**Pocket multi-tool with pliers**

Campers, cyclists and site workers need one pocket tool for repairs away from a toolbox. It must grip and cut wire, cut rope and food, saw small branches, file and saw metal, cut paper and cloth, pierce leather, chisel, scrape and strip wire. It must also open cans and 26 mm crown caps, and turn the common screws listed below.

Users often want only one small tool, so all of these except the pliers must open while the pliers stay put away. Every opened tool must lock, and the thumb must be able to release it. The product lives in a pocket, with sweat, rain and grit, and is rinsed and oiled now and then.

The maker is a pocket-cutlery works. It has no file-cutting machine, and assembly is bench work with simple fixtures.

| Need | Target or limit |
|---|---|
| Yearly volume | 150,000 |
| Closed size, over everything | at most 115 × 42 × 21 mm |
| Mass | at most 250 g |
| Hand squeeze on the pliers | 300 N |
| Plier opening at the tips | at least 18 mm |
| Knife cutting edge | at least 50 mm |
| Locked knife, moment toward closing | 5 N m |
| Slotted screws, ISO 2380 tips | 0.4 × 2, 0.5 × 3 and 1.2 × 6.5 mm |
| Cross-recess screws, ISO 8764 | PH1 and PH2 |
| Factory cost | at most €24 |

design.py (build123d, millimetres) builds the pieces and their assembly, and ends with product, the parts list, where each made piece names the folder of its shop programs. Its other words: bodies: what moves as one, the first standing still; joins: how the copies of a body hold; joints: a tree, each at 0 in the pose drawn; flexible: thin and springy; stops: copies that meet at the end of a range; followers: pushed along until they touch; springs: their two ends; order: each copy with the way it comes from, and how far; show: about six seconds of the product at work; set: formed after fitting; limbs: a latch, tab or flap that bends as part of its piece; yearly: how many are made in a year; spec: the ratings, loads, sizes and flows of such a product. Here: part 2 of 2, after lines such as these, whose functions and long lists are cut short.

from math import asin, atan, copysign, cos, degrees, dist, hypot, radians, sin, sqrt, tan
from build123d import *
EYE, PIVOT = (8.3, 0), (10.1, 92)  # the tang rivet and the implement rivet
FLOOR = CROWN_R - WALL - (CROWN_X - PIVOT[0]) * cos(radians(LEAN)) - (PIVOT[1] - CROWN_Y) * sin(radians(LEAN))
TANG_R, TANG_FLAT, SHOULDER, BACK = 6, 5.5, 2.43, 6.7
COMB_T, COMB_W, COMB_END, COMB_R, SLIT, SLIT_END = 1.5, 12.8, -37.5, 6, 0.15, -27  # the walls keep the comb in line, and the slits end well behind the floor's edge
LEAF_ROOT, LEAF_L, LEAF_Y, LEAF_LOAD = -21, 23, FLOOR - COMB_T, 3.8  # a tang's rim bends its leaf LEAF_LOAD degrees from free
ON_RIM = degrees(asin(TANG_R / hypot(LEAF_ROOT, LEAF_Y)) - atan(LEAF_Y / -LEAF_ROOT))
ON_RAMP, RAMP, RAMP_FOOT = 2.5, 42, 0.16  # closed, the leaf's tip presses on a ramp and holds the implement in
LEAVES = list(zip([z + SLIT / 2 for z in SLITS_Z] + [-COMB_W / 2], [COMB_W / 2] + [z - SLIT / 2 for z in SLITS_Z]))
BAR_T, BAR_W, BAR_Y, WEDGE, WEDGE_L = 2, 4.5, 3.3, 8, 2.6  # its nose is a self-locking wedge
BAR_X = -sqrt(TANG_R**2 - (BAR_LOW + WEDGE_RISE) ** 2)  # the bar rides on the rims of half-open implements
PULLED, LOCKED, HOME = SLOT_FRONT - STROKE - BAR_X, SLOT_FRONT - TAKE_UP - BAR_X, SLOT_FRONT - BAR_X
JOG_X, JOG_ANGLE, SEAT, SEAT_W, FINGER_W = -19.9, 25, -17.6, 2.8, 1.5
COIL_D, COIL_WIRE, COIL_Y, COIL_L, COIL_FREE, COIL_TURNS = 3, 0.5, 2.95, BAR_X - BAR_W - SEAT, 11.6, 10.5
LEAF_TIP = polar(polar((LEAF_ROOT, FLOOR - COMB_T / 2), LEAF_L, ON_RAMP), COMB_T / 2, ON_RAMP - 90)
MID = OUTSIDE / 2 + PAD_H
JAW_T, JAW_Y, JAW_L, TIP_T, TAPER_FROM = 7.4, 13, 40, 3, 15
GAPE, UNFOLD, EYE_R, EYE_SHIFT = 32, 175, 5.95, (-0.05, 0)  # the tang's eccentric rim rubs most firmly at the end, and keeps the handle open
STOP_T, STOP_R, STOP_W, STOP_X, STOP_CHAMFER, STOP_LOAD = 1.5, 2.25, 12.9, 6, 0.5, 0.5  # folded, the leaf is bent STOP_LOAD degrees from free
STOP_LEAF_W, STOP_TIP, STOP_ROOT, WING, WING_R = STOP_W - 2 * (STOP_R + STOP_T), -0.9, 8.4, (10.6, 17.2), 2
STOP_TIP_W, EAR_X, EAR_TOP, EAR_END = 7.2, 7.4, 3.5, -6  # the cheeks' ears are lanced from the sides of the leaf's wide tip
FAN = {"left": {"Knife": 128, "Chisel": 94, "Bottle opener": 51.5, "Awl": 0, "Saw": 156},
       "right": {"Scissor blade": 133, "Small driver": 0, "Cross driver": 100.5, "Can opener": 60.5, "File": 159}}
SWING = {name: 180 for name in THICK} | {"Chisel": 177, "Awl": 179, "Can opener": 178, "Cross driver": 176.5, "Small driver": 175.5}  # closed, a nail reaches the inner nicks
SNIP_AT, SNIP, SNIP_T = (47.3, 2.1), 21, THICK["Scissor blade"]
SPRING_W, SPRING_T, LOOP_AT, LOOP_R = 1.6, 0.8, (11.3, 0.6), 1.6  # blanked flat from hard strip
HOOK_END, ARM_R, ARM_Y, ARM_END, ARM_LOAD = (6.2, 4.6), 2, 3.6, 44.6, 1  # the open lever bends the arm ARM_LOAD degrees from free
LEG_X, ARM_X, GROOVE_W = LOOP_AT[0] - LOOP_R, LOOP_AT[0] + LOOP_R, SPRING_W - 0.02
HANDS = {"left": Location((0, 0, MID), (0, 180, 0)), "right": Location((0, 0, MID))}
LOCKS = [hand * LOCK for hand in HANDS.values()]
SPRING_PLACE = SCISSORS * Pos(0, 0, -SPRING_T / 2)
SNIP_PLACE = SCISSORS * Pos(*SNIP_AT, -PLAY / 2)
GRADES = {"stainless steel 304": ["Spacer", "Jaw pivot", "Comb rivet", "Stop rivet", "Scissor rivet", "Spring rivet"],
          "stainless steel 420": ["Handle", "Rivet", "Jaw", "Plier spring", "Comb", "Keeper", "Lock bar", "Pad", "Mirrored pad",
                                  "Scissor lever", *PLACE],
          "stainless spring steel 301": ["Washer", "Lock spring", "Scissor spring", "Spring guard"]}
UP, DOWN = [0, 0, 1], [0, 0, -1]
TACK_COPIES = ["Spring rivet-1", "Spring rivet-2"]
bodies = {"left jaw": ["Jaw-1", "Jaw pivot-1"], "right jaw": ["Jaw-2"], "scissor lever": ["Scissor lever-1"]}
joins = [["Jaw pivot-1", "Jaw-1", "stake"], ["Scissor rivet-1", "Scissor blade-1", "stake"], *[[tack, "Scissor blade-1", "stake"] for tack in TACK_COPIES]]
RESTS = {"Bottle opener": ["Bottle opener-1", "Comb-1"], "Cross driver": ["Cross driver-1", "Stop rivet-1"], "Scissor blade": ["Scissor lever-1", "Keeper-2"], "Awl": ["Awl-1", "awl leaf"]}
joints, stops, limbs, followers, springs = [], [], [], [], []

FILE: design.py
order = [{"group": "pliers", "steps": [{"put": ["Jaw-1"]}, {"put": ["Jaw-2"], "from": DOWN, "travel": 12}, {"put": ["Jaw pivot-1"], "from": DOWN, "travel": 12}]},
         {"group": "scissors", "steps": [{"put": ["Scissor blade-1"]}, *[{"put": [put], "from": DOWN, "travel": 6} for put in ("Scissor spring-1", "Spring guard-1", *TACK_COPIES, "Scissor lever-1", "Scissor rivet-1")]]}]


def at(place, *point):
    return list((place * Pos(*point)).position)

def way(place, *direction):
    return list((place * Pos(*direction)).position - place.position)

for n, (side, s), lock in zip((1, 2), (("left", -1), ("right", 1)), LOCKS):
    handle, bar, comb, stop, fan = f"Handle-{n}", f"Lock bar-{n}", f"Comb-{n}", f"Plier spring-{n}", FAN[side]
    washers, spacers, rivets = ([f"{name}-{count * (n - 1) + i + 1}" for i in range(count)] for name, count in (("Washer", 4), ("Spacer", 2), ("Rivet", 2)))
    pads, keeper, stud, outward = [f"Pad-{n}", f"Mirrored pad-{n}"], f"Keeper-{n}", "Comb rivet-1" if s < 0 else "Stop rivet-1", way(lock, 0, -1, 0)
    bodies[f"{side} handle"] = [handle, comb, stop, keeper, stud, f"Lock spring-{n}", *washers, *spacers, *rivets]  # the washers are free to turn on their rivet
    bodies[f"{side} lock"] = [bar, *pads]
    joins += [[pin, handle, "stake"] for pin in (stud, *rivets)] + [[pad, bar, "stake"] for pad in pads]
    joints += [{"name": f"{side} handle", "type": "hinge", "on": f"{side} jaw", "moves": f"{side} handle", "at": at(HANDS[side], *EYE), "axis": [0, 0, -s], "range": [0, UNFOLD], "holds_by": [stop, f"Jaw-{n}"]},
               {"name": f"{side} lock", "type": "slide", "on": f"{side} handle", "moves": f"{side} lock", "at": at(lock, BAR_X, BAR_Y), "axis": way(lock, 1, 0, 0), "range": [PULLED, HOME],
                "after": {name.lower(): SWING[name] - angle for name, angle in fan.items()} | {"snip": SNIP}}]
    stops += [{"joint": f"{side} handle", "at": UNFOLD, "between": [f"{side} plier leaf", f"Jaw-{n}"]}, {"joint": f"{side} handle", "at": 0, "between": ["Handle-1", "Handle-2"]},
              *[{"joint": f"{side} lock", "at": end, "between": [bar, handle]} for end in (PULLED, HOME)]]
    springs += [{"copy": f"Lock spring-{n}", "from": [f"{side} handle", at(lock, SEAT, COIL_Y)], "to": [f"{side} lock", at(lock, SEAT + COIL_L, COIL_Y)]}]
    limbs += [{"name": f"{side} plier leaf", "of": stop, "box": [[EYE_R - 1, STOP_TIP - 1, -STOP_TIP_W / 2 - 0.1], [STOP_X + 2, WING[0] - WING_R, STOP_TIP_W / 2 + 0.1]], "at": at(HANDS[side] * Pos(EYE), STOP_X + STOP_T / 2, WING[0]), "axis": [0, 0, s], "range": [0, 1.3]}]
    followers += [{"joint": f"{side} plier leaf", "between": [f"{side} plier leaf", f"Jaw-{n}"], "toward": -1}]
    for (name, angle), (low, high) in zip(fan.items(), LEAVES):
        tool, copy = name.lower(), f"{name}-1"
        bodies[tool] = [copy]
        joints += [{"name": tool, "type": "hinge", "on": f"{side} handle", "moves": tool, "at": at(lock, 0, 0), "axis": [0, 0, -s], "range": [-angle, SWING[name] - angle], "holds_by": [comb, copy],
                    "after": {f"{side} lock": PULLED} | ({"snip": SNIP} if name == "Scissor blade" else {})}]  # folded in, the scissors are pressed shut by the lever's tail
        stops += [{"joint": tool, "at": -angle, "between": [copy, f"{tool} leaf"]}, {"joint": tool, "at": SWING[name] - angle, "between": RESTS.get(name, [copy, keeper])}]
        limbs += [{"name": f"{tool} leaf", "of": comb, "box": [[LEAF_ROOT, LEAF_Y - 1, low - SLIT / 2], [LEAF_TIP[0] + 1, TANG_R + 2, high + SLIT / 2]], "at": at(lock, LEAF_ROOT, FLOOR - COMB_T / 2, (low + high) / 2), "axis": [0, 0, s], "range": [ON_RAMP - ON_RIM - 0.1, 0.1]}]
        followers += [{"joint": f"{tool} leaf", "between": [f"{tool} leaf", copy], "toward": -1}]
    stack = ["Knife-1" if s < 0 else "@scissors"] + [put for washer, name in zip(washers, list(fan)[1:]) for put in (washer, f"{name}-1")]
    order += [{"group": side, "steps": [
        {"put": [handle]}, *[{"put": [put], "from": outward, "travel": 20} for put in (comb, keeper, stud)],
        {"put": [f"Lock spring-{n}"], "path": [way(lock, COIL_L, 0, 0), way(lock, 0, -20, 0)]}, {"put": [bar], "from": UP, "travel": 20},  # a blade holds the spring back on its finger
        {"put": pads, "from": way(lock, 0, 1, 0), "travel": 10},
        *[{"put": [put], "from": outward, "travel": 30} for put in stack],  # a fixture presses the tangs against their leaves until the rivet is in
        {"put": rivets[1:], "from": UP, "travel": 25}, {"put": [stop], "from": [s, 0, 0], "travel": 20}]}]

bodies["scissor blade"] += ["Scissor spring-1", "Spring guard-1", "Scissor rivet-1", *TACK_COPIES]
FOLDED = {name.lower(): SWING[name] - angle for fan in FAN.values() for name, angle in fan.items()} | {"snip": SNIP}
UNFOLDED = {"left handle": UNFOLD, "right handle": UNFOLD}
joints += [{"name": "jaws", "type": "hinge", "on": "left jaw", "moves": "right jaw", "at": [0, JAW_Y, MID], "axis": UP, "range": [0, GAPE], "after": FOLDED | UNFOLDED, "holds_by": "hand"},
           {"name": "snip", "type": "hinge", "on": "scissor blade", "moves": "scissor lever", "at": at(SNIP_PLACE, 0, 0), "axis": DOWN, "range": [0, SNIP]}]
stops += [*[{"joint": "jaws", "at": end, "between": ["Jaw-1", "Jaw-2"]} for end in (0, GAPE)],
          *[{"joint": "snip", "at": end, "between": ["Scissor lever-1", "Scissor blade-1"]} for end in (0, SNIP)]]
limbs += [{"name": "scissor arm", "of": "Scissor spring-1", "box": [[LOOP_AT[0], LOOP_AT[1], -1], [SNIP_AT[0], 7, 1]], "at": at(SPRING_PLACE, ARM_X, LOOP_AT[1]), "axis": UP, "range": [0, ARM_LOAD + 4.4]}]
followers += [{"joint": "scissor arm", "between": ["scissor arm", "Scissor lever-1"], "toward": -1}]
order += [{"put": ["@pliers"]}]
for n, side, s in ((1, "left", -1), (2, "right", 1)):
    order += [{"put": [f"@{side}"], "from": [s, 0, 0], "travel": 30}, {"put": [f"Spacer-{2 * n - 1}", f"Spacer-{2 * n}"], "from": [0, -1, 0], "travel": 15},
              {"put": [f"Rivet-{2 * n - 1}"], "from": UP, "travel": 25}]  # a tapered drift first draws the holes into line against the plier leaf

product = {
    "name": "Folding pliers multi-tool",
    "yearly": 150000,
    "pieces": {name: {"folder": name.lower().replace(" ", "_"), "material": grade, "finish": "stainless steel" if name in ("Saw", "File") else "polished stainless steel",
                      "set": name in ("Rivet", "Comb rivet", "Stop rivet", "Scissor rivet", "Spring rivet", "Jaw pivot", "Pad", "Mirrored pad"), "flexible": name == "Scissor spring"}
               for grade, names in GRADES.items() for name in names},
    "bodies": bodies, "joins": joins, "joints": joints, "stops": stops, "limbs": limbs, "followers": followers, "springs": springs, "order": order,
    "spec": {"grams": 222, "loads": [{"joint": "jaws", "newtons": 300}, {"joint": "knife", "newton_metres": 5}]},
    "show": [{"move": move, "seconds": seconds} for move, seconds in (
        ({"snip": SNIP}, 0.3), (FOLDED | {"knife": -FAN["left"]["Knife"], "scissor blade": -FAN["right"]["Scissor blade"]}, 1.1),
        ({"left lock": LOCKED, "right lock": LOCKED, "snip": 0}, 0.3), ({"snip": SNIP}, 0.3), ({"snip": 0}, 0.3),
        ({"left lock": PULLED, "right lock": PULLED, "snip": SNIP}, 0.3), (FOLDED, 0.9),
        ({"left lock": HOME, "right lock": HOME}, 0.2), (UNFOLDED, 1.3), ({"jaws": GAPE}, 0.6), ({"jaws": 0}, 0.6))],
}
